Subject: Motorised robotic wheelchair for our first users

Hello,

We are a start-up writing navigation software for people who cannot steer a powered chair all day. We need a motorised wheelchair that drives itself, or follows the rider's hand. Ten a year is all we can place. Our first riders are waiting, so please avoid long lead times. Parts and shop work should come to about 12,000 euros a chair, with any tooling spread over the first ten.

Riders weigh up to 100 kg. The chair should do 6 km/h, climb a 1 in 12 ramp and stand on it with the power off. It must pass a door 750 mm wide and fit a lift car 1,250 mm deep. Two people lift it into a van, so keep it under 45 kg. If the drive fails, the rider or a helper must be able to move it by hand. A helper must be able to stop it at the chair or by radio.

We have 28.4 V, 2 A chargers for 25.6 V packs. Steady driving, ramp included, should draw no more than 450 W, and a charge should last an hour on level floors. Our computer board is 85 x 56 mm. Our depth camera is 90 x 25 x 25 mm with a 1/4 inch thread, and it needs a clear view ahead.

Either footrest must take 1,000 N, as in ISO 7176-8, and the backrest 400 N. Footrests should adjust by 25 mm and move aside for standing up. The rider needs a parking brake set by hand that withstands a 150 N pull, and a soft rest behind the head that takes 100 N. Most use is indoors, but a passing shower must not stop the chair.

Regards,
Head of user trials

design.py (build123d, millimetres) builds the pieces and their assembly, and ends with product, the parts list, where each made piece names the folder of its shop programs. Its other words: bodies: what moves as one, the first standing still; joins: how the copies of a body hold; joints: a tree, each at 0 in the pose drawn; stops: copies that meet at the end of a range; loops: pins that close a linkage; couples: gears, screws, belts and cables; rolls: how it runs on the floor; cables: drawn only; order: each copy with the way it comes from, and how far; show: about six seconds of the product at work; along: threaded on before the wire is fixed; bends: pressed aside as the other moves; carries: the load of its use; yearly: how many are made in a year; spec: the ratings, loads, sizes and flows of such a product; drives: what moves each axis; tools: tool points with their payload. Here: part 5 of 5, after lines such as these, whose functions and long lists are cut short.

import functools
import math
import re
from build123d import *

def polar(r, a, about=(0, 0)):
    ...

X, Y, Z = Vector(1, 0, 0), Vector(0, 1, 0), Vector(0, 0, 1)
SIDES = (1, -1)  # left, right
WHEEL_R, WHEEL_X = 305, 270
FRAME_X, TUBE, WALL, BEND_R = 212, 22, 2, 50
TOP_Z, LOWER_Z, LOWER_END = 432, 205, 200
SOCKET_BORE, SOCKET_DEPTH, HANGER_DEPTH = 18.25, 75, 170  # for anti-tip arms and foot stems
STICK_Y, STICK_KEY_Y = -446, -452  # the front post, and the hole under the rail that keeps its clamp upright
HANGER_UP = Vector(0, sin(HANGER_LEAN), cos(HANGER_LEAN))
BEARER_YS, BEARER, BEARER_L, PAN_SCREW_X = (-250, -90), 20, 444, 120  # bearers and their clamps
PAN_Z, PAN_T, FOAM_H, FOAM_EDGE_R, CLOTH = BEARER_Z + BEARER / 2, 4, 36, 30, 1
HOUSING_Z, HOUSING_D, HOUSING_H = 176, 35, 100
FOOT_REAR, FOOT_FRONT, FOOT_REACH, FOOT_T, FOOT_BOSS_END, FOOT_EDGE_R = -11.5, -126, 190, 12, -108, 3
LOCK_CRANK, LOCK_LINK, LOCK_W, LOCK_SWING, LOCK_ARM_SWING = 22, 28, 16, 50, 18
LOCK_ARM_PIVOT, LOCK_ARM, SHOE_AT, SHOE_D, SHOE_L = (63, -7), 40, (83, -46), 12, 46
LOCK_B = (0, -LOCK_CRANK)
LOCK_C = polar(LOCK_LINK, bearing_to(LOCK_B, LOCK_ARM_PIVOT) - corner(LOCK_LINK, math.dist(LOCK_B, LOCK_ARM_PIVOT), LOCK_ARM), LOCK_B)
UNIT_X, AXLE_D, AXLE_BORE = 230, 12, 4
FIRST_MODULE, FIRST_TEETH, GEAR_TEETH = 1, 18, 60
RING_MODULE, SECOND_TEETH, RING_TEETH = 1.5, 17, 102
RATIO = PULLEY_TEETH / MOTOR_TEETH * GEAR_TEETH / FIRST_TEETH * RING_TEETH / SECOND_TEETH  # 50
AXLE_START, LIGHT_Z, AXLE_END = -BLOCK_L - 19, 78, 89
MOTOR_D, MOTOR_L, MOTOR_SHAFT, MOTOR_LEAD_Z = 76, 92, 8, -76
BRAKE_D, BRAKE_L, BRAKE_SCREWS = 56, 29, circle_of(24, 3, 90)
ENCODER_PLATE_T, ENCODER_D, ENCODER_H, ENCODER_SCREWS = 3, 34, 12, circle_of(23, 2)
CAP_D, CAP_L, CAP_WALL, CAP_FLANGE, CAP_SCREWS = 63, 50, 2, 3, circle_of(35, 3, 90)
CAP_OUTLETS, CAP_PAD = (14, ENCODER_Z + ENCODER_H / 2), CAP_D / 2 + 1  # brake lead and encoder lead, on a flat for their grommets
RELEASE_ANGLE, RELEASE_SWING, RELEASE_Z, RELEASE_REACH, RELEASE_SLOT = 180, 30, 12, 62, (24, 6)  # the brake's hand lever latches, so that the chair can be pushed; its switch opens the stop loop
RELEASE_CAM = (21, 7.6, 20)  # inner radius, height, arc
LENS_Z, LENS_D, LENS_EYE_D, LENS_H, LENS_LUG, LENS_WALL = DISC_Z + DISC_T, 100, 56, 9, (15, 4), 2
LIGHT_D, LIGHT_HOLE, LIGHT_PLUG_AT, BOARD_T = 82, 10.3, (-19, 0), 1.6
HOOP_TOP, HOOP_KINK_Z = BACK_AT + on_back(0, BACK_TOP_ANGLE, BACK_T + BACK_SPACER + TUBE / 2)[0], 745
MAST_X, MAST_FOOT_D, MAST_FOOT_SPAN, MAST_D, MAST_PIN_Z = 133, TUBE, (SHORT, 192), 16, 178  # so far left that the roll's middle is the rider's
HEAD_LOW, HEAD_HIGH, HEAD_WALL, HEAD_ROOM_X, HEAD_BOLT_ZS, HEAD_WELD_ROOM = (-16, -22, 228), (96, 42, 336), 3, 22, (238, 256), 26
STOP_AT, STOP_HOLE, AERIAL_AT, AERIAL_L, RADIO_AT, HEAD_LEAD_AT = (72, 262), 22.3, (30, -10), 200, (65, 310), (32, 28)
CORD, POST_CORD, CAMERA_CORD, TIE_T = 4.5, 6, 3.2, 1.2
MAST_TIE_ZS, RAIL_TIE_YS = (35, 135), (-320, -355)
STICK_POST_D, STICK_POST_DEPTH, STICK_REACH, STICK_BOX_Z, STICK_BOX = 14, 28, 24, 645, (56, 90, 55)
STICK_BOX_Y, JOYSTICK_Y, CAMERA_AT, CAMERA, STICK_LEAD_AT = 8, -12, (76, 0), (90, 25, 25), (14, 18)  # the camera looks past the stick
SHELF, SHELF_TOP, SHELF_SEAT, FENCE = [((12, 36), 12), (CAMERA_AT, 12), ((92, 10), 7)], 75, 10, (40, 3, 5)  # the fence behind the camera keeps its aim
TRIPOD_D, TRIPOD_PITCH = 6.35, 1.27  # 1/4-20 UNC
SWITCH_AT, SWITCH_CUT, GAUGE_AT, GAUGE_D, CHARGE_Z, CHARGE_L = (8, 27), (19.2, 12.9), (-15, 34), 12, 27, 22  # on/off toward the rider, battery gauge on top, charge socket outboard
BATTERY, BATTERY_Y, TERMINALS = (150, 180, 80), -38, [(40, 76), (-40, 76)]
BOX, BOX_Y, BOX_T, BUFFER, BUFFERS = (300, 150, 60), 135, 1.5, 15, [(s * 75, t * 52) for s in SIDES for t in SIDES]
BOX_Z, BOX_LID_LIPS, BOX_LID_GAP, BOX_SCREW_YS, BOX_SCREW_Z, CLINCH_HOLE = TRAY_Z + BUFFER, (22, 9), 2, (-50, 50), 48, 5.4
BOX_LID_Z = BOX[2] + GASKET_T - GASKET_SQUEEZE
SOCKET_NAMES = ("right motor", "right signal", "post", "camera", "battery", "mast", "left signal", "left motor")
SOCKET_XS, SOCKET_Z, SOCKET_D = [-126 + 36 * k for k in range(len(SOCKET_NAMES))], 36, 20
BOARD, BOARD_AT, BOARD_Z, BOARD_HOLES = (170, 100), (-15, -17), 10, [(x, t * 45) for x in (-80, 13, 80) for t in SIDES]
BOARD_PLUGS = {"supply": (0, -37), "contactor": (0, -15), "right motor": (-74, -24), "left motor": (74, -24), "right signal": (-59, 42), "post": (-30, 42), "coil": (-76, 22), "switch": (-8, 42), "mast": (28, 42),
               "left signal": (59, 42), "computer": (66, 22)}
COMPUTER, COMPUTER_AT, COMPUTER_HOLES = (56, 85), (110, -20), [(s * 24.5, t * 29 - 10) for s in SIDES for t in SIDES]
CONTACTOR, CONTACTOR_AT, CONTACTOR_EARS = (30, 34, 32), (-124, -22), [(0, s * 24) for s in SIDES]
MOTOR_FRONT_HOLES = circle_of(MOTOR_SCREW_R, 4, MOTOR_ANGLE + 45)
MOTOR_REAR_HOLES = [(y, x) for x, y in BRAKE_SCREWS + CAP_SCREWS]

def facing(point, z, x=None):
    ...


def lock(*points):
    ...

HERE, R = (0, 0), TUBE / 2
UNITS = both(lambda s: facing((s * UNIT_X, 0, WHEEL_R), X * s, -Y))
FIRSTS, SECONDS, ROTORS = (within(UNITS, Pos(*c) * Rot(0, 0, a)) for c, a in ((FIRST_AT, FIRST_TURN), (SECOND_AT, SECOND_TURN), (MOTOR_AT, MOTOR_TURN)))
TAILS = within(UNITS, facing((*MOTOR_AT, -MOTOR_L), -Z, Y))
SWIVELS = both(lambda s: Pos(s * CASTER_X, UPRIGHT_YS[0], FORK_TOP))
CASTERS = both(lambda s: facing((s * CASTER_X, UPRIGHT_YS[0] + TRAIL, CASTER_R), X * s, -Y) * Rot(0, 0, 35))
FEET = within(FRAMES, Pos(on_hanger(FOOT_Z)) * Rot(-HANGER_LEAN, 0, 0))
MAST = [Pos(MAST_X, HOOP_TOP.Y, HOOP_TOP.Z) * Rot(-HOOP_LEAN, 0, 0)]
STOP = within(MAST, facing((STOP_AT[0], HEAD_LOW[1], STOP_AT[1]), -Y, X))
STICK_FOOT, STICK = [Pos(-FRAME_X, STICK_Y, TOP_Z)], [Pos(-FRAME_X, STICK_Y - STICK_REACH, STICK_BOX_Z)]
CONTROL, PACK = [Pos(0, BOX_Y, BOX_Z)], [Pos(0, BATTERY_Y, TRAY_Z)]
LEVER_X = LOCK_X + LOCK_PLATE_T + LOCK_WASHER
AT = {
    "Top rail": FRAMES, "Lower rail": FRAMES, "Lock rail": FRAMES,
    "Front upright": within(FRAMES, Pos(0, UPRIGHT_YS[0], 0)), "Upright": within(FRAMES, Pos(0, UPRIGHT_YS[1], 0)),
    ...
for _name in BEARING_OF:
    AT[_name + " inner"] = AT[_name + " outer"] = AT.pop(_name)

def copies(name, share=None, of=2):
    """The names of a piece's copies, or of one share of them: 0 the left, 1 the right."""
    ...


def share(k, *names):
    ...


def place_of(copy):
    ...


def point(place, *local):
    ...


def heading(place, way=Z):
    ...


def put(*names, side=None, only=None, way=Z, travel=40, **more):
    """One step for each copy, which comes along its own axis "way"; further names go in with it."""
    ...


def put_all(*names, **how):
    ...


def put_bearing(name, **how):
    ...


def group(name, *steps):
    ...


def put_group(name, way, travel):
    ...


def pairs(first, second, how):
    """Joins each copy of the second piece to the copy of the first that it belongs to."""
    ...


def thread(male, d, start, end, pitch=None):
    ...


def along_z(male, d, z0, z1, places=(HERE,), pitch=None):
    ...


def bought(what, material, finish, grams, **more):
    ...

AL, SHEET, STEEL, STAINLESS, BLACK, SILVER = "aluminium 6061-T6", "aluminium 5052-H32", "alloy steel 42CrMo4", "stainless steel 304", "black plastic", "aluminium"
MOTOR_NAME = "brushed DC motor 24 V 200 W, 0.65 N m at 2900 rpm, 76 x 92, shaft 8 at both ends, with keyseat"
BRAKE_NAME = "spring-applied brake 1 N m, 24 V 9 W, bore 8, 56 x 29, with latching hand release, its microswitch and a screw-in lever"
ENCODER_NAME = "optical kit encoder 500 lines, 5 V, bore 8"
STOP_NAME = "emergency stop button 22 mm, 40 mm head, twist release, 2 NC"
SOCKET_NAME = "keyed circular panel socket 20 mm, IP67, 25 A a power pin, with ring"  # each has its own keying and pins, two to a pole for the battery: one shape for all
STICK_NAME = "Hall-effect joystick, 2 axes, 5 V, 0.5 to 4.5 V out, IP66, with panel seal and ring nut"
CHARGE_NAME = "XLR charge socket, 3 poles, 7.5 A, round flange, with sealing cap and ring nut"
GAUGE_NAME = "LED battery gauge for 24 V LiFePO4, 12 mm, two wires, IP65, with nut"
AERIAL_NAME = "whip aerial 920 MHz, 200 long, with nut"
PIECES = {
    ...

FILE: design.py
    "Motor": bought(MOTOR_NAME, "steel", "black paint", 1250, threads=along_z(False, 5, 0, -10, MOTOR_FRONT_HOLES) + along_z(False, 3, -MOTOR_L, 10 - MOTOR_L, MOTOR_REAR_HOLES)),
    "Armature": bought(MOTOR_NAME, "steel", "bright steel", 750),
    "Brake": bought(BRAKE_NAME, "mild steel S235", "zinc steel", 305), "Brake disc": bought(BRAKE_NAME, "steel", "blackened steel", 25),
    "Brake cam": bought(BRAKE_NAME, "steel", "blackened steel", 3, threads=[thread(False, 4, *[(*polar(r, RELEASE_ANGLE), RELEASE_Z) for r in (BRAKE_D / 2, RELEASE_CAM[0])])]),
    "Brake lever": bought(BRAKE_NAME, "steel", "red paint", 6, threads=along_z(True, 4, BRAKE_D / 2, BRAKE_D / 2 - 6)),
    "Encoder": bought(ENCODER_NAME, "PC", BLACK, 12), "Encoder disc": bought(ENCODER_NAME, "aluminium 6061", SILVER, 3),
    "Battery": bought("LiFePO4 battery 25.6 V 12 Ah with 50 A protection board and thermistor, 150 x 180 x 80", "ABS", BLACK, 3000, threads=along_z(False, 6, BATTERY[2] + 3, BATTERY[2] - 10, TERMINALS)),
    "Fuse": bought("battery terminal fuse 40 A 58 V, bore 8.4", "PA6", "red plastic", 20),
    "Fuse bush": bought("insulating shoulder bush for M6, 8.2 x 6, flange 13 x 1.5, glass-filled nylon", "PA6", BLACK, 0.4),
    "Fuse boot": bought("push-on rubber boot for a battery terminal fuse", "rubber", "red rubber", 5, flexible=True),
    "Plus lug": bought("ring terminal M8 for 6 mm2", "copper", "tin", 3), "Minus lug": bought("ring terminal M6 for 6 mm2", "copper", "tin", 3),
    "Buffer": bought("rubber buffer mount 15 x 15 M4, stud 10 mm and tapped hole", "rubber", "black rubber", 7, threads=along_z(True, 4, 0, -10) + along_z(False, 4, BUFFER, BUFFER - 6)),
    "Computer": bought("single-board computer 85 x 56 with heat sink, 5 V 10 W", "FR4", "green plastic", 75),
    "Contactor": bought("DC contactor 50 A, coil 24 V 2 W", "PA6", BLACK, 75),
    "Socket": bought(SOCKET_NAME, "zinc", "chrome", 18, threads=along_z(True, SOCKET_D, 0, -10, pitch=1) + along_z(True, SOCKET_D, 2, 11, pitch=1)),
    "Socket ring": bought(SOCKET_NAME, "zinc", "chrome", 3, threads=along_z(False, SOCKET_D, 0, 3, pitch=1)),
    "Plug": bought("keyed circular cable plug 20 mm, IP67, 25 A a power pin, with cord grip", "zinc", "black paint", 30, threads=along_z(False, SOCKET_D, 3, 11, pitch=1)),
    "Axle socket": bought("circular receptacle M5, 3 poles, 1 A, IP67, thread M5 x 0.5, with wires 200 long", "brass", "chrome", 2, threads=along_z(True, 5, 0, -5, pitch=0.5) + along_z(True, 5, 2, 7, pitch=0.5)),
    "Axle plug": bought("circular cable plug M5, 3 poles, 1 A, IP67, moulded on", "TPU", BLACK, 2, threads=along_z(False, 5, 2.5, 7, pitch=0.5)),
    "Main switch": bought("sealed rocker switch 21 x 15, cut-out 19.2 x 12.9, on-off, 24 V DC 6 A, IP65", "PA6", BLACK, 4),
    "Battery gauge": bought(GAUGE_NAME, "PC", BLACK, 5, threads=along_z(True, GAUGE_D, 0, -14, pitch=0.75)), "Gauge nut": bought(GAUGE_NAME, "brass", "chrome", 2, threads=along_z(False, GAUGE_D, 0, 3, pitch=0.75)),
    "Charge socket": bought(CHARGE_NAME, "PA6", BLACK, 14, threads=along_z(True, 22, 0, -10, pitch=1)), "Charge socket nut": bought(CHARGE_NAME, "PA6", BLACK, 2, threads=along_z(False, 22, 0, 4, pitch=1)),
    "Stop button": bought(STOP_NAME, "PA6", "#e8edf0 plastic", 14, threads=along_z(True, 22, -13, -0.5, pitch=1.5)), "Stop head": bought(STOP_NAME, "PA6", "#c4553f plastic", 14),
    "Stop nut": bought(STOP_NAME, "PA6", "grey plastic", 4, threads=along_z(False, 22, -8, -2, pitch=1.5)), "Stop contacts": bought(STOP_NAME, "PA6", "grey plastic", 28),
    "Radio": bought("radio stop and command receiver 920 MHz, 24 V, with relay contact", "ABS", "grey plastic", 30),
    "Aerial": bought(AERIAL_NAME, "TPU", "#b8945e plastic", 22, threads=along_z(True, 6, 0, -9, pitch=0.75)), "Aerial nut": bought(AERIAL_NAME, "brass", "brass", 1, threads=along_z(False, 6, 0, 3, pitch=0.75)),
    "Joystick": bought(STICK_NAME, "PA6", BLACK, 70, threads=along_z(True, 22, 0, -12, pitch=1)), "Joystick nut": bought(STICK_NAME, "PA6", BLACK, 4, threads=along_z(False, 22, 0, 6, pitch=1)),
    "Camera": bought("stereo depth camera 90 x 25 x 25, USB 5 V 3.5 W, 10 m", "aluminium 6061", "black paint", 72, threads=along_z(False, TRIPOD_D, 0, 8, pitch=TRIPOD_PITCH)),
}
MOTOR_TORQUE, EFFICIENCY = 0.65, 0.87
WHEEL_TORQUE, WHEEL_SPEED = round(MOTOR_TORQUE * RATIO * EFFICIENCY), 312  # N m, and twice that at the bridges' 20 A limit; degrees a second at 6 km/h
NAMED_SIDES = list(enumerate(("left", "right")))
BODIES, JOINTS, STOPS, LOOPS, COUPLES, DRIVES, JOINS, ORDER = {"frame": []}, [], [], [], [], [], [], []


def hinge(name, on, place, **more):
    JOINTS.append({"name": name, "type": "hinge", "on": on, "moves": name, "at": point(place, 0, 0, 0), "axis": heading(place), **more})


for k, side in NAMED_SIDES:
    n, s = k + 1, SIDES[k]
    plate_name, pivots = f"{side.title()} footplate-1", [copies(name, k) for name in ("Lock pivot", "Pivot washer", "Pivot spring")]
    BODIES |= {
        f"{side} wheel": share(k, "Hub drum", "Hub sleeve", "Ring gear", "Ring screw", "Sleeve screw", "Hub bearing outer", "Rim", "Tyre", "Spoke", "Nipple", "Handrim", "Handrim stud", "Handrim screw",
                               "Disc standoff", "Disc cover", "Hub lens", "Lens screw"),
        f"{side} second shaft": share(k, "Second shaft", "Gear", "Gear key", "Gear clip", "Second bearing inner", "Pinion bearing inner"),
        f"{side} first shaft": share(k, "First shaft", "Large pulley", "Large pulley key", "Large pulley screw", "First bearing inner"),
        f"{side} rotor": share(k, "Armature", "Small pulley", "Small pulley key", "Small pulley screw", "Brake disc", "Encoder disc"),
        f"{side} release": share(k, "Brake cam", "Brake lever", "Lever boot"),
        f"{side} swivel": share(k, "Fork crown", "Fork leg", "Caster stem", "Stem collar", "Stem bearing inner", "Stem spacer", "Stem washer", "Stem nut", "Caster bolt", "Caster nut", "Caster bearing inner", "Bearing spacer", "Fork spacer"),
        f"{side} caster": share(k, "Caster wheel", "Caster tyre", "Caster bearing outer"),
        f"{side} footplate": [plate_name],
        f"{side} roller": share(k, "Anti-tip roller"),
        f"{side} lock": share(k, "Lock lever", "Lock grip") + [row[2] for row in pivots],
        f"{side} lock link": share(k, "Lock link"),
        f"{side} lock arm": share(k, "Lock arm", "Lock shoe") + [row[3] for row in pivots],
    }
    across = [facing((s * LEVER_X, *p), X) for p in lock(HERE, LOCK_B, LOCK_ARM_PIVOT, LOCK_C)]
    hinge(f"{side} wheel", "frame", facing((s * WHEEL_X, 0, WHEEL_R), X))
    for name, frames in (("second shaft", SECONDS), ("first shaft", FIRSTS), ("rotor", ROTORS)):
        hinge(f"{side} {name}", "frame", facing(frames[k].position, X))
    hinge(f"{side} release", "frame", TAILS[k] * facing((0, 0, RELEASE_Z), -Z), range=[0, RELEASE_SWING], holds_by=[f"Brake-{n}", f"Brake cam-{n}"])
    hinge(f"{side} swivel", "frame", SWIVELS[k] * Pos(0, 0, HOUSING_H / 2))
    hinge(f"{side} caster", f"{side} swivel", facing(CASTERS[k].position, X))
    hinge(f"{side} footplate", "frame", FEET[k] * facing((0, FOOT_BOSS_END / 2, 0), Y * s), range=[0, 90], holds_by=[f"Foot spring-{n}", plate_name])
    hinge(f"{side} roller", "frame", AT["Anti-tip roller"][k])
    hinge(f"{side} lock", "frame", across[0], range=[0, LOCK_SWING], holds_by=[pivots[2][0], f"Lock lever-{n}"])
    hinge(f"{side} lock link", f"{side} lock", across[1])
    hinge(f"{side} lock arm", "frame", across[2])
    LOOPS.append({"between": [f"{side} lock link", f"{side} lock arm"], "at": point(across[3], 0, 0, 0), "axis": [1, 0, 0]})
    STOPS += [{"joint": f"{side} footplate", "at": a, "between": [plate_name, f"Foot stem-{n}"]} for a in (0, 90)]
    STOPS += [{"joint": f"{side} release", "at": a, "between": [f"Brake cam-{n}", f"Brake-{n}"]} for a in (0, RELEASE_SWING)]
    STOPS += [{"joint": f"{side} lock", "at": a, "between": [f"Lock lever-{n}", pin]} for a, pin in zip((0, LOCK_SWING), copies("Lock stop", k))]
    COUPLES += [{"follows": f"{side} second shaft", "drive": f"{side} wheel", "ratio": RING_TEETH / SECOND_TEETH, "between": [f"Second shaft-{n}", f"Ring gear-{n}"]},
                {"follows": f"{side} first shaft", "drive": f"{side} second shaft", "ratio": -GEAR_TEETH / FIRST_TEETH, "between": [f"First shaft-{n}", f"Gear-{n}"]},
                {"follows": f"{side} rotor", "drive": f"{side} first shaft", "between": [f"Small pulley-{n}", f"Large pulley-{n}"], "belt": f"Belt-{n}"}]
    DRIVES.append({"joint": f"{side} wheel", "by": [f"Motor-{n}", f"Armature-{n}"], "rated": WHEEL_TORQUE, "peak": 2 * WHEEL_TORQUE, "speed": WHEEL_SPEED, "brake": True})
    JOINS += [[f"{a}-{n}", b, "weld"] for a in ("Top rail", "Lower rail") for b in share(k, "Front upright", "Upright", "Back post")]  # TIG throughout; each aluminium weldment is aged afterwards
    JOINS += [[f"{a}-{n}", b, "press"] for a, b in zip(("Fixed plate", "Gear cover"), copies("First bearing outer", k))] + [[f"First shaft-{n}", copies("First bearing inner", k)[0], "press"]]
BODIES["stop"] = ["Stop head-1"]
JOINTS.append({"name": "stop", "type": "slide", "on": "frame", "moves": "stop", "at": point(STOP[0], 0, 0, 39), "axis": heading(STOP[0], -Z), "range": [0, 5], "holds_by": "hand"})  # it latches inside until it is twisted

# Screws and set screws in tapped metal, and the thin nuts of the hub lights, go in with threadlocker
# Among the presses, the hubs of brake and encoder discs have their own set screws, the back inserts are melted in, and the plugs' ribs are drawn squeezed
# Rim and handrim are each butt-welded where their ends meet, and drawn whole
for how, mates in {
    "weld": [("Top rail", "Lower rail"), ("Top rail", "Lock rail"), ("Front upright", "Lock rail"), ("Front upright", "Caster lug"), ("Caster lug", "Caster housing"), ("Lower rail", "Brace lug"), ("Cross brace", "Seat rail"), ("Hoop", "Mast foot"),
             ("Fork crown", "Fork leg"), ("Mast", "Roll pin"), ("Lock arm", "Lock shoe"), ("Handrim", "Handrim stud")],
    "press": [("Seat rail", "Rail plug"), ("Anti-tip arm", "Arm plug"), ("Caster housing", "Stem bearing outer"), ("Caster wheel", "Caster bearing outer"), ("Caster wheel", "Caster tyre"), ("Lock plate", "Lock stop"), ("Fixed plate", "Axle"),
              ("Fixed plate", "Torque pin"), ("Fixed plate", "Cover dowel"), ("Fixed plate", "Carrier dowel"), ("Fixed plate", "Second bearing outer"), ("Second shaft", "Second bearing inner"), ("Second shaft", "Pinion bearing inner"),
              ("Axle block", "Block dowel"), ("Foot stem", "Foot pin"), ("Hub sleeve", "Hub bearing outer"),
              ("Armature", "Brake disc"), ("Armature", "Encoder disc"), ("Brake lever", "Lever boot"), ("Rim", "Tyre"), ("Back frame", "Back insert"), ("Control box", "Box standoff"), ("Control box", "Clinch nut"), ("Fuse", "Fuse boot")],
    "glue": [("Control box", "Corner seal"), ("Box lid", "Lid gasket"), ("Seat pan", "Cushion"), ("Cushion", "Cushion cover"), ("Back frame", "Back mesh"), ("Roll pin", "Roll"), ("Roll", "Roll cover"), ("Lock lever", "Lock grip"), ("Mast head", "Radio")],
    "sew": [("Roll cover", "Roll cap"), ("Roll cover", "Roll end")],
    "snap": [("Second shaft", "Gear clip"), ("Axle", "Hub clip"), ("Top rail", "Rail cap"), ("Motor cap", "Small grommet"), ("Stick housing", "Main switch")],
}.items():
    JOINS += [join for a, b in mates for join in pairs(a, b, how)]
JOINS += [[bearer, plug, "press"] for bearer, plug in zip(copies("Seat bearer") * 2, copies("Bearer plug"))]
JOINS += [["Top rail-2", "Hanger tie-1", "tie"], ["Mast head-1", "Grommet-1", "snap"], ["Stick housing-1", "Grommet-2", "snap"]]
JOINS += [[tube, tie, "tie"] for tube, name in (("Mast foot-1", "Mast tie"), ("Top rail-2", "Rail tie")) for tie in copies(name)]

# ---- order of assembly: what is built aside
for k, side in NAMED_SIDES:
    s, on = SIDES[k], {"side": k}
    ORDER += group(f"{side} brace", put("Cross brace", **on), [{"put": copies("Seat rail", k), "from": heading(AT["Cross brace"][k]), "travel": 30}], put("Rail plug", **on))
    ORDER += group(f"{side} caster wheel", put("Caster wheel", **on), put("Caster tyre", **on), put_bearing("Caster bearing", only=[0], **on), put("Bearing spacer", **on),
                   put_bearing("Caster bearing", only=[1], **on), put("Fork spacer", **on))
    ORDER += group(f"{side} fork", put("Fork crown", **on), put("Fork leg", way=-Y, **on), put("Caster stem", way=-Z, travel=140, **on), put("Stem collar", travel=130, **on),
                   put_group(f"{side} caster wheel", -Z, 120), put("Caster bolt", travel=70, **on), put("Caster nut", **on))
    ORDER += group(f"{side} footrest", put("Foot stem", **on), put("Foot pin", way=-Z, travel=150, **on), put("Foot washer", travel=130, **on), put(f"{side.title()} footplate", way=-Y, travel=150),
                   put_all("Foot spring", "Pin washer", "Pin nut", **on))
    ORDER += group(f"{side} anti-tip", put_all("Anti-tip arm", "Arm plug", **on), put("Roller bolt", travel=60, **on), put("Roller washer", only=[0], **on), put_all("Roller bush", "Anti-tip roller", **on),
                   put("Roller washer", only=[1], **on), put("Roller nut", **on))
    ORDER += group(f"{side} shoe arm", put("Lock arm", **on), put("Lock shoe", **on))
    ORDER += group(f"{side} parking lock", put_all("Lock plate", "Lock stop", **on), put("Pivot washer", only=[0, 1], **on), put("Lock lever", **on), put_group(f"{side} shoe arm", X * s, 20),
                   put("Pivot washer", only=[2, 3], **on), put("Lock link", way=Z * s, **on), put_all("Pivot spring", "Lock pivot", **on), put("Lock grip", travel=60, **on))
    ORDER += group(f"{side} guard", put(f"{side.title()} panel"), put_all("Mudguard", "Guard screw", "Guard nut", **on))
    ORDER += group(f"{side} receiver", put_all("Axle block", "Block dowel", **on))
    ORDER += group(f"{side} frame", put("Lower rail", **on), put("Front upright", **on), put("Lock rail", way=Y, **on), put_all("Upright", "Back post", **on), put("Top rail", travel=80, **on),
                   put("Caster lug", way=X, **on), put("Caster housing", way=X * s, **on), put("Brace lug", way=-X, **on), put("Rail cap", travel=15, **on),
                   put_bearing("Stem bearing", only=[0], **on), put("Stem spacer", travel=100, **on), put_bearing("Stem bearing", only=[1], **on),
                   put_all("Panel bolt", "Panel spacer", travel=45, **on), put_group(f"{side} guard", X * s, 30), put("Panel nut", **on), put("Lock clamp", way=-Y, travel=20, **on), put("Lock washer", **on),
                   put_group(f"{side} parking lock", X * s, 30), put("Lock screw", travel=45, **on), put_group(f"{side} receiver", -Y, 40), put("Block bolt", **on))
    ORDER += group(f"{side} cover", put("Gear cover", **on), put_bearing("First bearing", only=[1], **on))
    ORDER += group(f"{side} pinion", put("Second shaft", **on), put_bearing("Pinion bearing", travel=65, **on))
    ORDER += group(f"{side} cap", put("Motor cap", **on), put("Small grommet", way=-Z, travel=10, **on))
    ORDER += group(f"{side} brake lever", put("Brake lever", **on), put("Lever boot", way=X, travel=25, **on))
    ORDER += group(f"{side} handrim", put("Handrim", **on), put("Handrim stud", way=-Z, **on))
    ORDER += group(f"{side} laced wheel", put("Hub drum", **on), put("Ring gear", way=-Z, travel=60, **on), put("Ring screw", **on), put("Hub sleeve", travel=60, **on), put("Sleeve screw", **on),
                   put_bearing("Hub bearing", **on), [{"put": copies("Spoke", k), "in_place": "threaded"}], put("Rim", **on), put("Nipple", **on),
                   put_group(f"{side} handrim", X * s, 40), put("Handrim screw", **on), put("Tyre", way=-Z, **on))
    ORDER += group(f"{side} drive", put("Fixed plate", **on), put("Axle", travel=70, **on), put_all("Axle socket", "Torque pin", "Cover dowel", "Carrier dowel", **on),
                   put_bearing("First bearing", only=[0], **on), put_bearing("Second bearing", **on), put("First shaft", way=-Z, **on),
                   put("Large pulley key", travel=8, **on), put("Large pulley", **on), put("Large pulley screw", travel=14, **on),
                   put("Motor", "Armature", way=-Z, **on), put("Small pulley key", travel=8, **on), put("Small pulley", **on), put("Small pulley screw", travel=14, **on),
                   [{"put": copies("Belt", k), "in_place": "wound"}],  # it slides on from the side with the small pulley
                   put_all("Motor washer", "Motor screw", **on), put_group(f"{side} pinion", X * s, 70), put_all("Pinion carrier", "Carrier screw", travel=50, **on),
                   put("Gear key", travel=8, **on), put("Gear", way=-Z, **on), put("Gear clip", **on), put_group(f"{side} cover", X * -s, 40), put("Cover screw", **on),
                   put("Partition", travel=90, **on), put("Partition screw", **on),
                   put("Brake", "Brake disc", "Brake cam", travel=50, **on), put("Slot grommet", way=-Y, travel=15, **on), put("Encoder plate", **on), put("Brake screw", travel=50, **on), put("Encoder", "Encoder disc", **on), put("Encoder screw", **on),
                   put_group(f"{side} cap", X * -s, 60), put("Cap screw", **on), put_group(f"{side} brake lever", heading(AT["Brake lever"][k]), 15), put_group(f"{side} laced wheel", X * s, 100),
                   put_all("Hub clip", "Light board", "Light washer", "Light nut", "Disc standoff", "Disc cover", "Hub lens", "Lens screw", **on))
ORDER += group("crosspiece", put("Crosspiece"), put("Slot nut", side=0, way=X), put("Slot nut", side=1, way=-X))
ORDER += group("box lid", put("Box lid"), put("Lid gasket", way=-Z))
ORDER += group("control box", put("Control box"), put("Box standoff", way=-Z), put_all("Clinch nut", "Socket", "Socket ring", travel=20), [{"put": [c], "in_place": "poured"} for c in copies("Corner seal")],
               put("Buffer", way=-Z), put_all("Buffer screw", "Contactor", "Contactor screw", "Contactor nut", "Control board", "Computer", "Board screw", travel=70), put_group("box lid", Z, 40), put("Box lid screw"))
ORDER += group("hoop", put("Hoop"), put("Mast foot"))
ORDER += group("backrest", put("Back frame"), put("Back insert"), put("Back mesh", way=-Y))
ORDER += group("roll cover", put_all("Roll cover", "Roll cap"))
ORDER += group("roll", put("Roll"), put_group("roll cover", -X, 250), put("Roll end", way=-Z))
ORDER += group("mast", put("Mast"), put("Roll pin", way=-X))
ORDER += group("mast head", put("Mast head"), put("Grommet", only=[0], way=-Z), put("Radio", travel=70), put_group("mast", heading(MAST[0], Y), 60), put("Head bolt", travel=50), put("Head nut"), put("Stop button", "Stop head"), put("Stop nut", way=-Z, travel=70),
               put("Stop contacts", way=-Z, travel=70), put("Aerial"), [{"put": ["Aerial nut-1"], "path": [heading(MAST[0], -Z * 8), heading(MAST[0], Y * 65)]}], put_all("Head gasket", "Head lid", way=-Z), put("Head lid screw"), put_group("roll", -X, 230))
ORDER += group("stick", put("Stick housing"), put("Grommet", only=[1], way=-Z), put("Charge socket"), put("Charge socket nut", travel=60), put("Battery gauge"), [{"put": ["Gauge nut-1"], "path": [[0, 0, -12], [60, 0, 0]]}],
               put("Joystick"), [{"put": ["Joystick nut-1"], "path": [[0, 0, -10], [50, 0, 0]]}], put_all("Main switch", "Stick gasket", "Stick lid", "Stick lid screw", "Camera", "Camera screw"),
               put("Front post", way=-Z), put_all("Housing bolt", "Housing nut"))
ORDER += group("cross", put_group("left brace", Z, 40), put("Centre spacer"), put_group("right brace", Y, 240), put("Centre bolt", travel=65), put("Centre nut"))
for j in (0, 1):
    ORDER += group(f"bearer {j + 1}", put("Seat bearer", only=[j]), put("Bearer plug", only=[j, j + 2], travel=15))
# ---- and the chair itself
ORDER += put_group("left frame", Z, 40) + put_group("cross", -X, 60) + put_group("right frame", -X, 60) + put("Brace bolt", travel=45) + put("Brace nut", travel=12)
ORDER += put("Rail clamp", side=0, way=Y, travel=16) + [{"put": [c], "path": [[0, 0, -15], [-place_of(c).position.X / 2, 0, 0]]} for c in copies("Rail clamp", 1)]
ORDER += put_group("bearer 1", Z, 30) + put_group("bearer 2", Z, 30) + put("Clamp bolt", travel=55)
ORDER += [{"put": [c], "path": [[0, 0, -15], [-place_of(c).position.X / 2, 0, 0], [0, 0, -60]]} for c in copies("Clamp nut")]
ORDER += put("Tray", way=-Z) + put_group("left anti-tip", Y, 90) + put_group("right anti-tip", Y, 90) + put_all("Tray bolt", "Tray nut", travel=45)
ORDER += put_group("crosspiece", Z, 20) + put("Clamp bar", way=-Y) + put_all("Bar washer", "Bar screw", "Crosspiece screw", travel=55)
for k, side in NAMED_SIDES:
    ORDER += put_group(f"{side} fork", -Z, 130) + put_group(f"{side} footrest", -HANGER_UP, HANGER_DEPTH + 10) + put_group(f"{side} drive", X * SIDES[k], 220)
ORDER += put_all("Stem washer", "Stem nut", "Hanger bolt", "Hanger nut", "Axle washer", "Axle nut", "Axle plug", travel=32)
ORDER += put_all("Battery stop", "Battery stop nut", travel=15) + put_group("control box", Z, 60) + put_all("Buffer nut", "Plug")
ORDER += put_all("Seat pan", "Pan screw") + put("Pan nut", travel=25) + put_all("Cushion", "Cushion cover", travel=50)
ORDER += put("Back bar", way=-Y) + put_all("Back bar bolt", "Back bar nut", "Hoop socket") + put_group("hoop", Z, 40) + put_all("Socket bolt", "Socket nut", travel=45)
ORDER += put("Back spacer", way=-Z, travel=10) + put_group("backrest", -Y, 30) + put_all("Lower back screw", "Upper back screw", travel=55)
ORDER += put_group("mast head", heading(MAST[0]), 50) + put_all("Mast bolt", "Mast spring", "Mast wing nut")
ORDER += put("Post block") + put("Post cap", way=-Y, travel=20) + put_all("Post key screw", "Post cap screw") + put_group("stick", Z, 40) + put("Post set screw")
ORDER += [{"put": [c], "in_place": "tied"} for name in ("Hanger tie", "Mast tie", "Rail tie") for c in copies(name)]
# The battery comes last, from behind over the control box
ORDER += put("Strap bolt", travel=15) + [{"put": [c], "path": [[0, 0, 100], [0, 400, 0]]} for name in ("Battery", "Battery strap", "Strap nut") for c in copies(name)]
ORDER += put_all("Fuse", "Plus lug", "Fuse bush", "Plus screw", "Fuse boot", "Minus lug", "Minus screw", travel=30)


# ---- wiring
# 25.6 V, 40 A: battery, terminal fuse, battery plug, supply plug of the control board, contactor; 6 mm2.
#   Behind the contactor it feeds both H-bridges (20 A each in driving and in braking, less from 70 C on; motor cables, 2.5 mm2).
#   At 30.5 V on that rail, as when a full pack takes no charge downhill, the bridges open and the brakes close; a clamp diode takes the rest.
# 25.6 V, 3 A: from the supply plug through the board's fuse and the post cable (3 x 0.5 and 5 x 0.14 mm2) to the main switch at the stick, and back.
#   It feeds the battery gauge, the 5 V converter, the hub lights (60 mA each, one low-side switch, by the light leads and the axles' sockets), the radio and the stop loop.
#   A charger of 28.4 V, 2 A comes in ahead of the switch; the third pole of its socket holds contactor and brakes off.
# Stop loop, 1 A: mast cable, radio's relay, both contacts of the stop button, the switches of both brake levers (brake leads, 4 cores).
#   It feeds the contactor's coil (low-side switch, closed once a resistor has filled the motor rail), the gate drivers' 12 V, and both brakes (0.4 A each, one fuse and low-side switch).
#   When it opens, or the rider switches off, the bridges go dead and the brakes close, even while the coasting motors hold the bridges' rail up.
# 5 V, 5 A: the board's converter. It feeds the microcontroller, the encoders (encoder leads, counter inputs), the joystick (post cable, two analogue inputs, which a broken core pulls out of range)
#   and the computer (computer lead, with the serial line), which feeds and reads the camera (camera lead, USB). The radio's commands come by a second serial line in the mast cable.
def cable(d, colour, *corners):
    """Straight runs, rounded at each corner to a little over three diameters."""
    corners = [Vector(c) for c in corners]
    ways = [(b - a).normalized() for a, b in zip(corners, corners[1:])]
    spots = [(corners[0], ways[0])]
    for c, before, after in zip(corners[1:], ways, ways[1:]):
        back = 3.3 * d * math.tan(math.radians(before.get_angle(after) / 2))
        spots += [(c - before * back, before), (c + (after - before).normalized() * (math.hypot(3.3 * d, back) - 3.3 * d), (before + after).normalized()), (c + after * back, after)]
    return {"d": d, "finish": colour + " rubber", "through": [["frame", [round(v, 2) for v in p], [round(v, 4) for v in way]] for p, way in spots + [(corners[-1], ways[-1])]]}


def at_all(place, *spots):
    return [point(place, *p) for p in spots]


def from_plug(name, dx=0, dz=0, rise=48):
    """Out of a plug behind the box, up, and forward over the lid."""
    x, y, z = SOCKET_XS[SOCKET_NAMES.index(name)] + dx, BOX_Y + BOX[1] / 2 + 36, BOX_Z + SOCKET_Z + dz
    return [(x, y, z), (x, y + 30 - dz, z), (x, y + 30 - dz, z + rise - 2 * dz), (x, y - 30, z + rise - 2 * dz)]


def socket_pin(name, dx=0):
    x = SOCKET_XS[SOCKET_NAMES.index(name)] + dx
    return [(x, BOX[1] / 2 - 10, SOCKET_Z), (x, BOX[1] / 2 - 22, SOCKET_Z)]


def on_board(name, z, dx=0, dy=0):
    """Down from height z into a plug of the control board."""
    x, y = BOARD_AT[0] + BOARD_PLUGS[name][0] + dx, BOARD_AT[1] + BOARD_PLUGS[name][1] + dy
    return [(x, y, z), (x, y, BOARD_Z + BOARD_T)]


def on_stud(s, t, z):
    x, y = CONTACTOR_AT[0] + 8 * s, CONTACTOR_AT[1] + 9 * t
    return [(x, y, z), (x, y, BOX_T + CONTACTOR[2] + 4)]


def in_box(d, colour, *corners):
    return cable(d, colour, *at_all(CONTROL[0], *corners))


LID_Z, LUG_ENDS = BOX_Z + BOX_LID_Z + BOX_T, [Vector(point(place, 0, 20, 3.5)) for place in AT["Plus lug"] + AT["Minus lug"]]
CABLES = [cable(4.5, colour, *from_plug("battery", dx), (end.X, 100, end.Z), end) for colour, dx, end in zip(("red", "black"), (2.5, -2.5), LUG_ENDS)]

for k, side in NAMED_SIDES:
    s, boss = SIDES[k], Vector(point(AT["Motor"][k], -MOTOR_D / 2 - 3, 0, MOTOR_LEAD_Z))
    CABLES += [cable(6.5, "black", *from_plug(f"{side} motor"), (s * 146, 56, LID_Z + 10), boss + Y * 24, boss)]
    for z, r, dx in zip(CAP_OUTLETS, (BRAKE_D / 2, ENCODER_D / 2), (0, -3.4)):
        way_out = at_all(TAILS[k], (0, -CAP_D / 2 - 22, z), (0, -r, z))
        CABLES += [cable(3, "grey", *from_plug(f"{side} signal", s * dx), (way_out[0][0], 70, LID_Z + 8), *way_out)]
    CABLES += [cable(2.6, "blue", *from_plug(f"{side} signal", s * 3.4), (s * 133, 90, LID_Z + 22), *at_all(UNITS[k], (0, 0, AXLE_START - 40), (0, 0, AXLE_START - 22))),
               cable(2.6, "blue", *at_all(UNITS[k], (0, 0, AXLE_START + 5), (0, 0, AXLE_END + 9), (*LIGHT_PLUG_AT, AXLE_END + 9), (*LIGHT_PLUG_AT, LIGHT_Z + BOARD_T)))]
    CABLES += [in_box(3, colour, *socket_pin(f"{side} motor", dy * s), *on_board(f"{side} motor", SOCKET_Z + 4 + dy, dy=dy)) for colour, dy in (("red", 3.6), ("black", -3.6))]
    CABLES += [in_box(3.5, "grey", *socket_pin(f"{side} signal"), *on_board(f"{side} signal", SOCKET_Z))]


def to_post(name, off):
    """Under the right motor, through the cross brace, along the top rail, so far off its side, and up beside the post."""
    rail, dx = R - FRAME_X + off, off - 4
    return [*from_plug(name), (dx - 64, 70, LID_Z + 12), (dx - 100, -20, 286), (dx - 108, -110, 290), (dx - 150, -200, 310), (rail, RAIL_TIE_YS[0] + 20, TOP_Z), (rail, RAIL_TIE_YS[1] - 12, TOP_Z),
            (dx - 184, -392, TOP_Z), (dx - 184, STICK_Y + 4, TOP_Z), (dx - 184, STICK_Y + 4, 500)]


def in_stick(d, colour, *corners):
    """From behind the charge socket, where the post cable's cores part."""
    return cable(d, colour, *at_all(STICK[0], (CHARGE_L - STICK_BOX[0] / 2, *corners[0][1:]), *corners))


STOP_TERMINALS = [[(STOP_AT[0] + 5 * s, HEAD_LOW[1] + 39, STOP_AT[1] + t * z) for z in (26, 13)] for t in SIDES for s in SIDES]
RADIO_BACK, CAMERA_Z, MAST_CORD_Y = HEAD_LOW[1] + HEAD_WALL + 16, SHELF_TOP + CAMERA[2] / 2, (MAST_FOOT_D + CORD) / 2
CABLES += [
    cable(POST_CORD, "black", *to_post("post", CAMERA_CORD + POST_CORD / 2), *at_all(STICK[0], (*STICK_LEAD_AT, -95), (*STICK_LEAD_AT, CHARGE_Z), (CHARGE_L - STICK_BOX[0] / 2, STICK_LEAD_AT[1], CHARGE_Z))),
    in_stick(3, "grey", (9, 11, 24), (0, JOYSTICK_Y, 24), (0, JOYSTICK_Y, STICK_BOX[2] - 12)),
    *[in_stick(1.6, "red", (SWITCH_AT[0] + 2.5 * t, 24 - t, SWITCH_AT[1]), (SWITCH_AT[0] + 2.5 * t, STICK_BOX_Y + STICK_BOX[1] / 2 - 17, SWITCH_AT[1])) for t in SIDES],
    *[in_stick(1.4, colour, (1, 21, 33 + t), (1, GAUGE_AT[1], 33 + t), (GAUGE_AT[0] + t, GAUGE_AT[1], 33 + t), (GAUGE_AT[0] + t, GAUGE_AT[1], STICK_BOX[2] - 14)) for colour, t in (("red", 1), ("black", -1))],
    cable(CAMERA_CORD, "black", *to_post("camera", CAMERA_CORD / 2),
          *at_all(STICK[0], (10, 28, -95), (-33, 40, -20), (-33, 40, 70), (8, 22, CAMERA_Z), (17, CAMERA_AT[1], CAMERA_Z), (CAMERA_AT[0] - CAMERA[0] / 2, CAMERA_AT[1], CAMERA_Z))),
    cable(CORD, "black", *from_plug("mast")[:3], (MAST_X, 90, 480), (MAST_X, 80, HOOP_KINK_Z),
          *at_all(MAST[0], (0, MAST_CORD_Y, -25), (0, MAST_CORD_Y, 165), (*HEAD_LEAD_AT, 205), (*HEAD_LEAD_AT, 262), (RADIO_AT[0] - 18, HEAD_LEAD_AT[1], RADIO_AT[1]), (RADIO_AT[0] - 18, RADIO_BACK, RADIO_AT[1]))),
    *[cable(1.4, "yellow", *at_all(MAST[0], (x, RADIO_BACK, RADIO_AT[1]), (x, y, RADIO_AT[1]), end)) for (x, y, _), end in STOP_TERMINALS[:2]],
    cable(1.4, "yellow", *at_all(MAST[0], *STOP_TERMINALS[2][::-1], *STOP_TERMINALS[3])),
    cable(1.8, "black", *at_all(MAST[0], (*AERIAL_AT, HEAD_HIGH[2] - 9), (*AERIAL_AT, RADIO_AT[1] + 8), (RADIO_AT[0] - 25, AERIAL_AT[1], RADIO_AT[1] + 8))),
    *[in_box(4, colour, *socket_pin("battery", dx), (BOARD_AT[0] + 12 + dx, -24, 42), *on_board("supply", 42, dy=dy)) for colour, dx, dy in (("red", -2.5, 3.6), ("black", 2.5, -3.6))],
    *[in_box(4, "red", *on_stud(1, t, 53)[::-1], *on_board("contactor", 53, dy=3.6 * t)) for t in SIDES],
    in_box(3.5, "red", *socket_pin("post", 4), *on_board("switch", SOCKET_Z)),
    *[in_box(1.6, "yellow", *on_stud(-1, t, 47 - 2 * t)[::-1], *on_board("coil", 47 - 2 * t, dy=1.25 * t)) for t in SIDES],
    *[in_box(3.5, "grey", *socket_pin(name, dx), *on_board(name, SOCKET_Z)) for name, dx in (("post", -4), ("mast", 0))],
    in_box(3.5, "grey", (COMPUTER_AT[0] - 23, COMPUTER_AT[1], BOARD_Z + BOARD_T), (COMPUTER_AT[0] - 23, COMPUTER_AT[1], 32), *on_board("computer", 32)),
    in_box(3.2, "black", *socket_pin("camera"), (20, 46, BOARD_Z + 14), (COMPUTER_AT[0], 46, BOARD_Z + 10), (COMPUTER_AT[0], COMPUTER_AT[1] + COMPUTER[1] / 2, BOARD_Z + 10)),
]

product = {
    "name": "Robotic wheelchair",
    "yearly": 10,
    "pieces": PIECES, "bodies": BODIES, "joins": JOINS, "joints": JOINTS, "stops": STOPS, "loops": LOOPS, "couples": COUPLES, "drives": DRIVES,
    "bends": [[f"Tyre-{n}", f"Lock shoe-{n}"] for n in (1, 2)],
    "rolls": {"along": [0, -1, 0], "wheels": [[f"{side} {joint}", f"{tyre}-{k + 1}"] for joint, tyre in (("wheel", "Tyre"), ("caster", "Caster tyre")) for k, side in NAMED_SIDES]},
    "cables": CABLES, "order": ORDER,
    "tools": [{"on": "Seat pan-1", "at": [0, sum(BEARER_YS) / 2, PAN_Z + PAN_T + FOAM_H], "payload_kg": 100}],
    "carries": [{"on": ["Seat pan-1"], "newtons": 1000}],
    "show": [{"light": True, "seconds": 0.5}, {"move": {"roll": 900}, "seconds": 2}, {"move": {"left swivel": 180, "right swivel": -180}, "seconds": 1}, {"move": {"roll": 0}, "seconds": 2},
             {"move": {"left lock": LOCK_SWING, "right lock": LOCK_SWING}, "seconds": 0.7}, {"move": {"left footplate": 90, "right footplate": 90}, "seconds": 1}],
    "spec": {"grams": 35000, "volts": 25.6, "watts": 450, "size": [2 * (UNIT_X + LENS_Z + LENS_H), None, None],
             # A rider who leans back, puts his weight on a footplate (ISO 7176-8) and sets the locks
             "loads": [{"on": "Back frame-1", "newtons": 400, "way": [0, 1, 0]}, *[{"on": f"{side.title()} footplate-1", "newtons": 1000, "way": [0, 0, -1]} for _, side in NAMED_SIDES],
                       *[{"joint": f"{side} lock", "newtons": 150} for _, side in NAMED_SIDES]]},
}
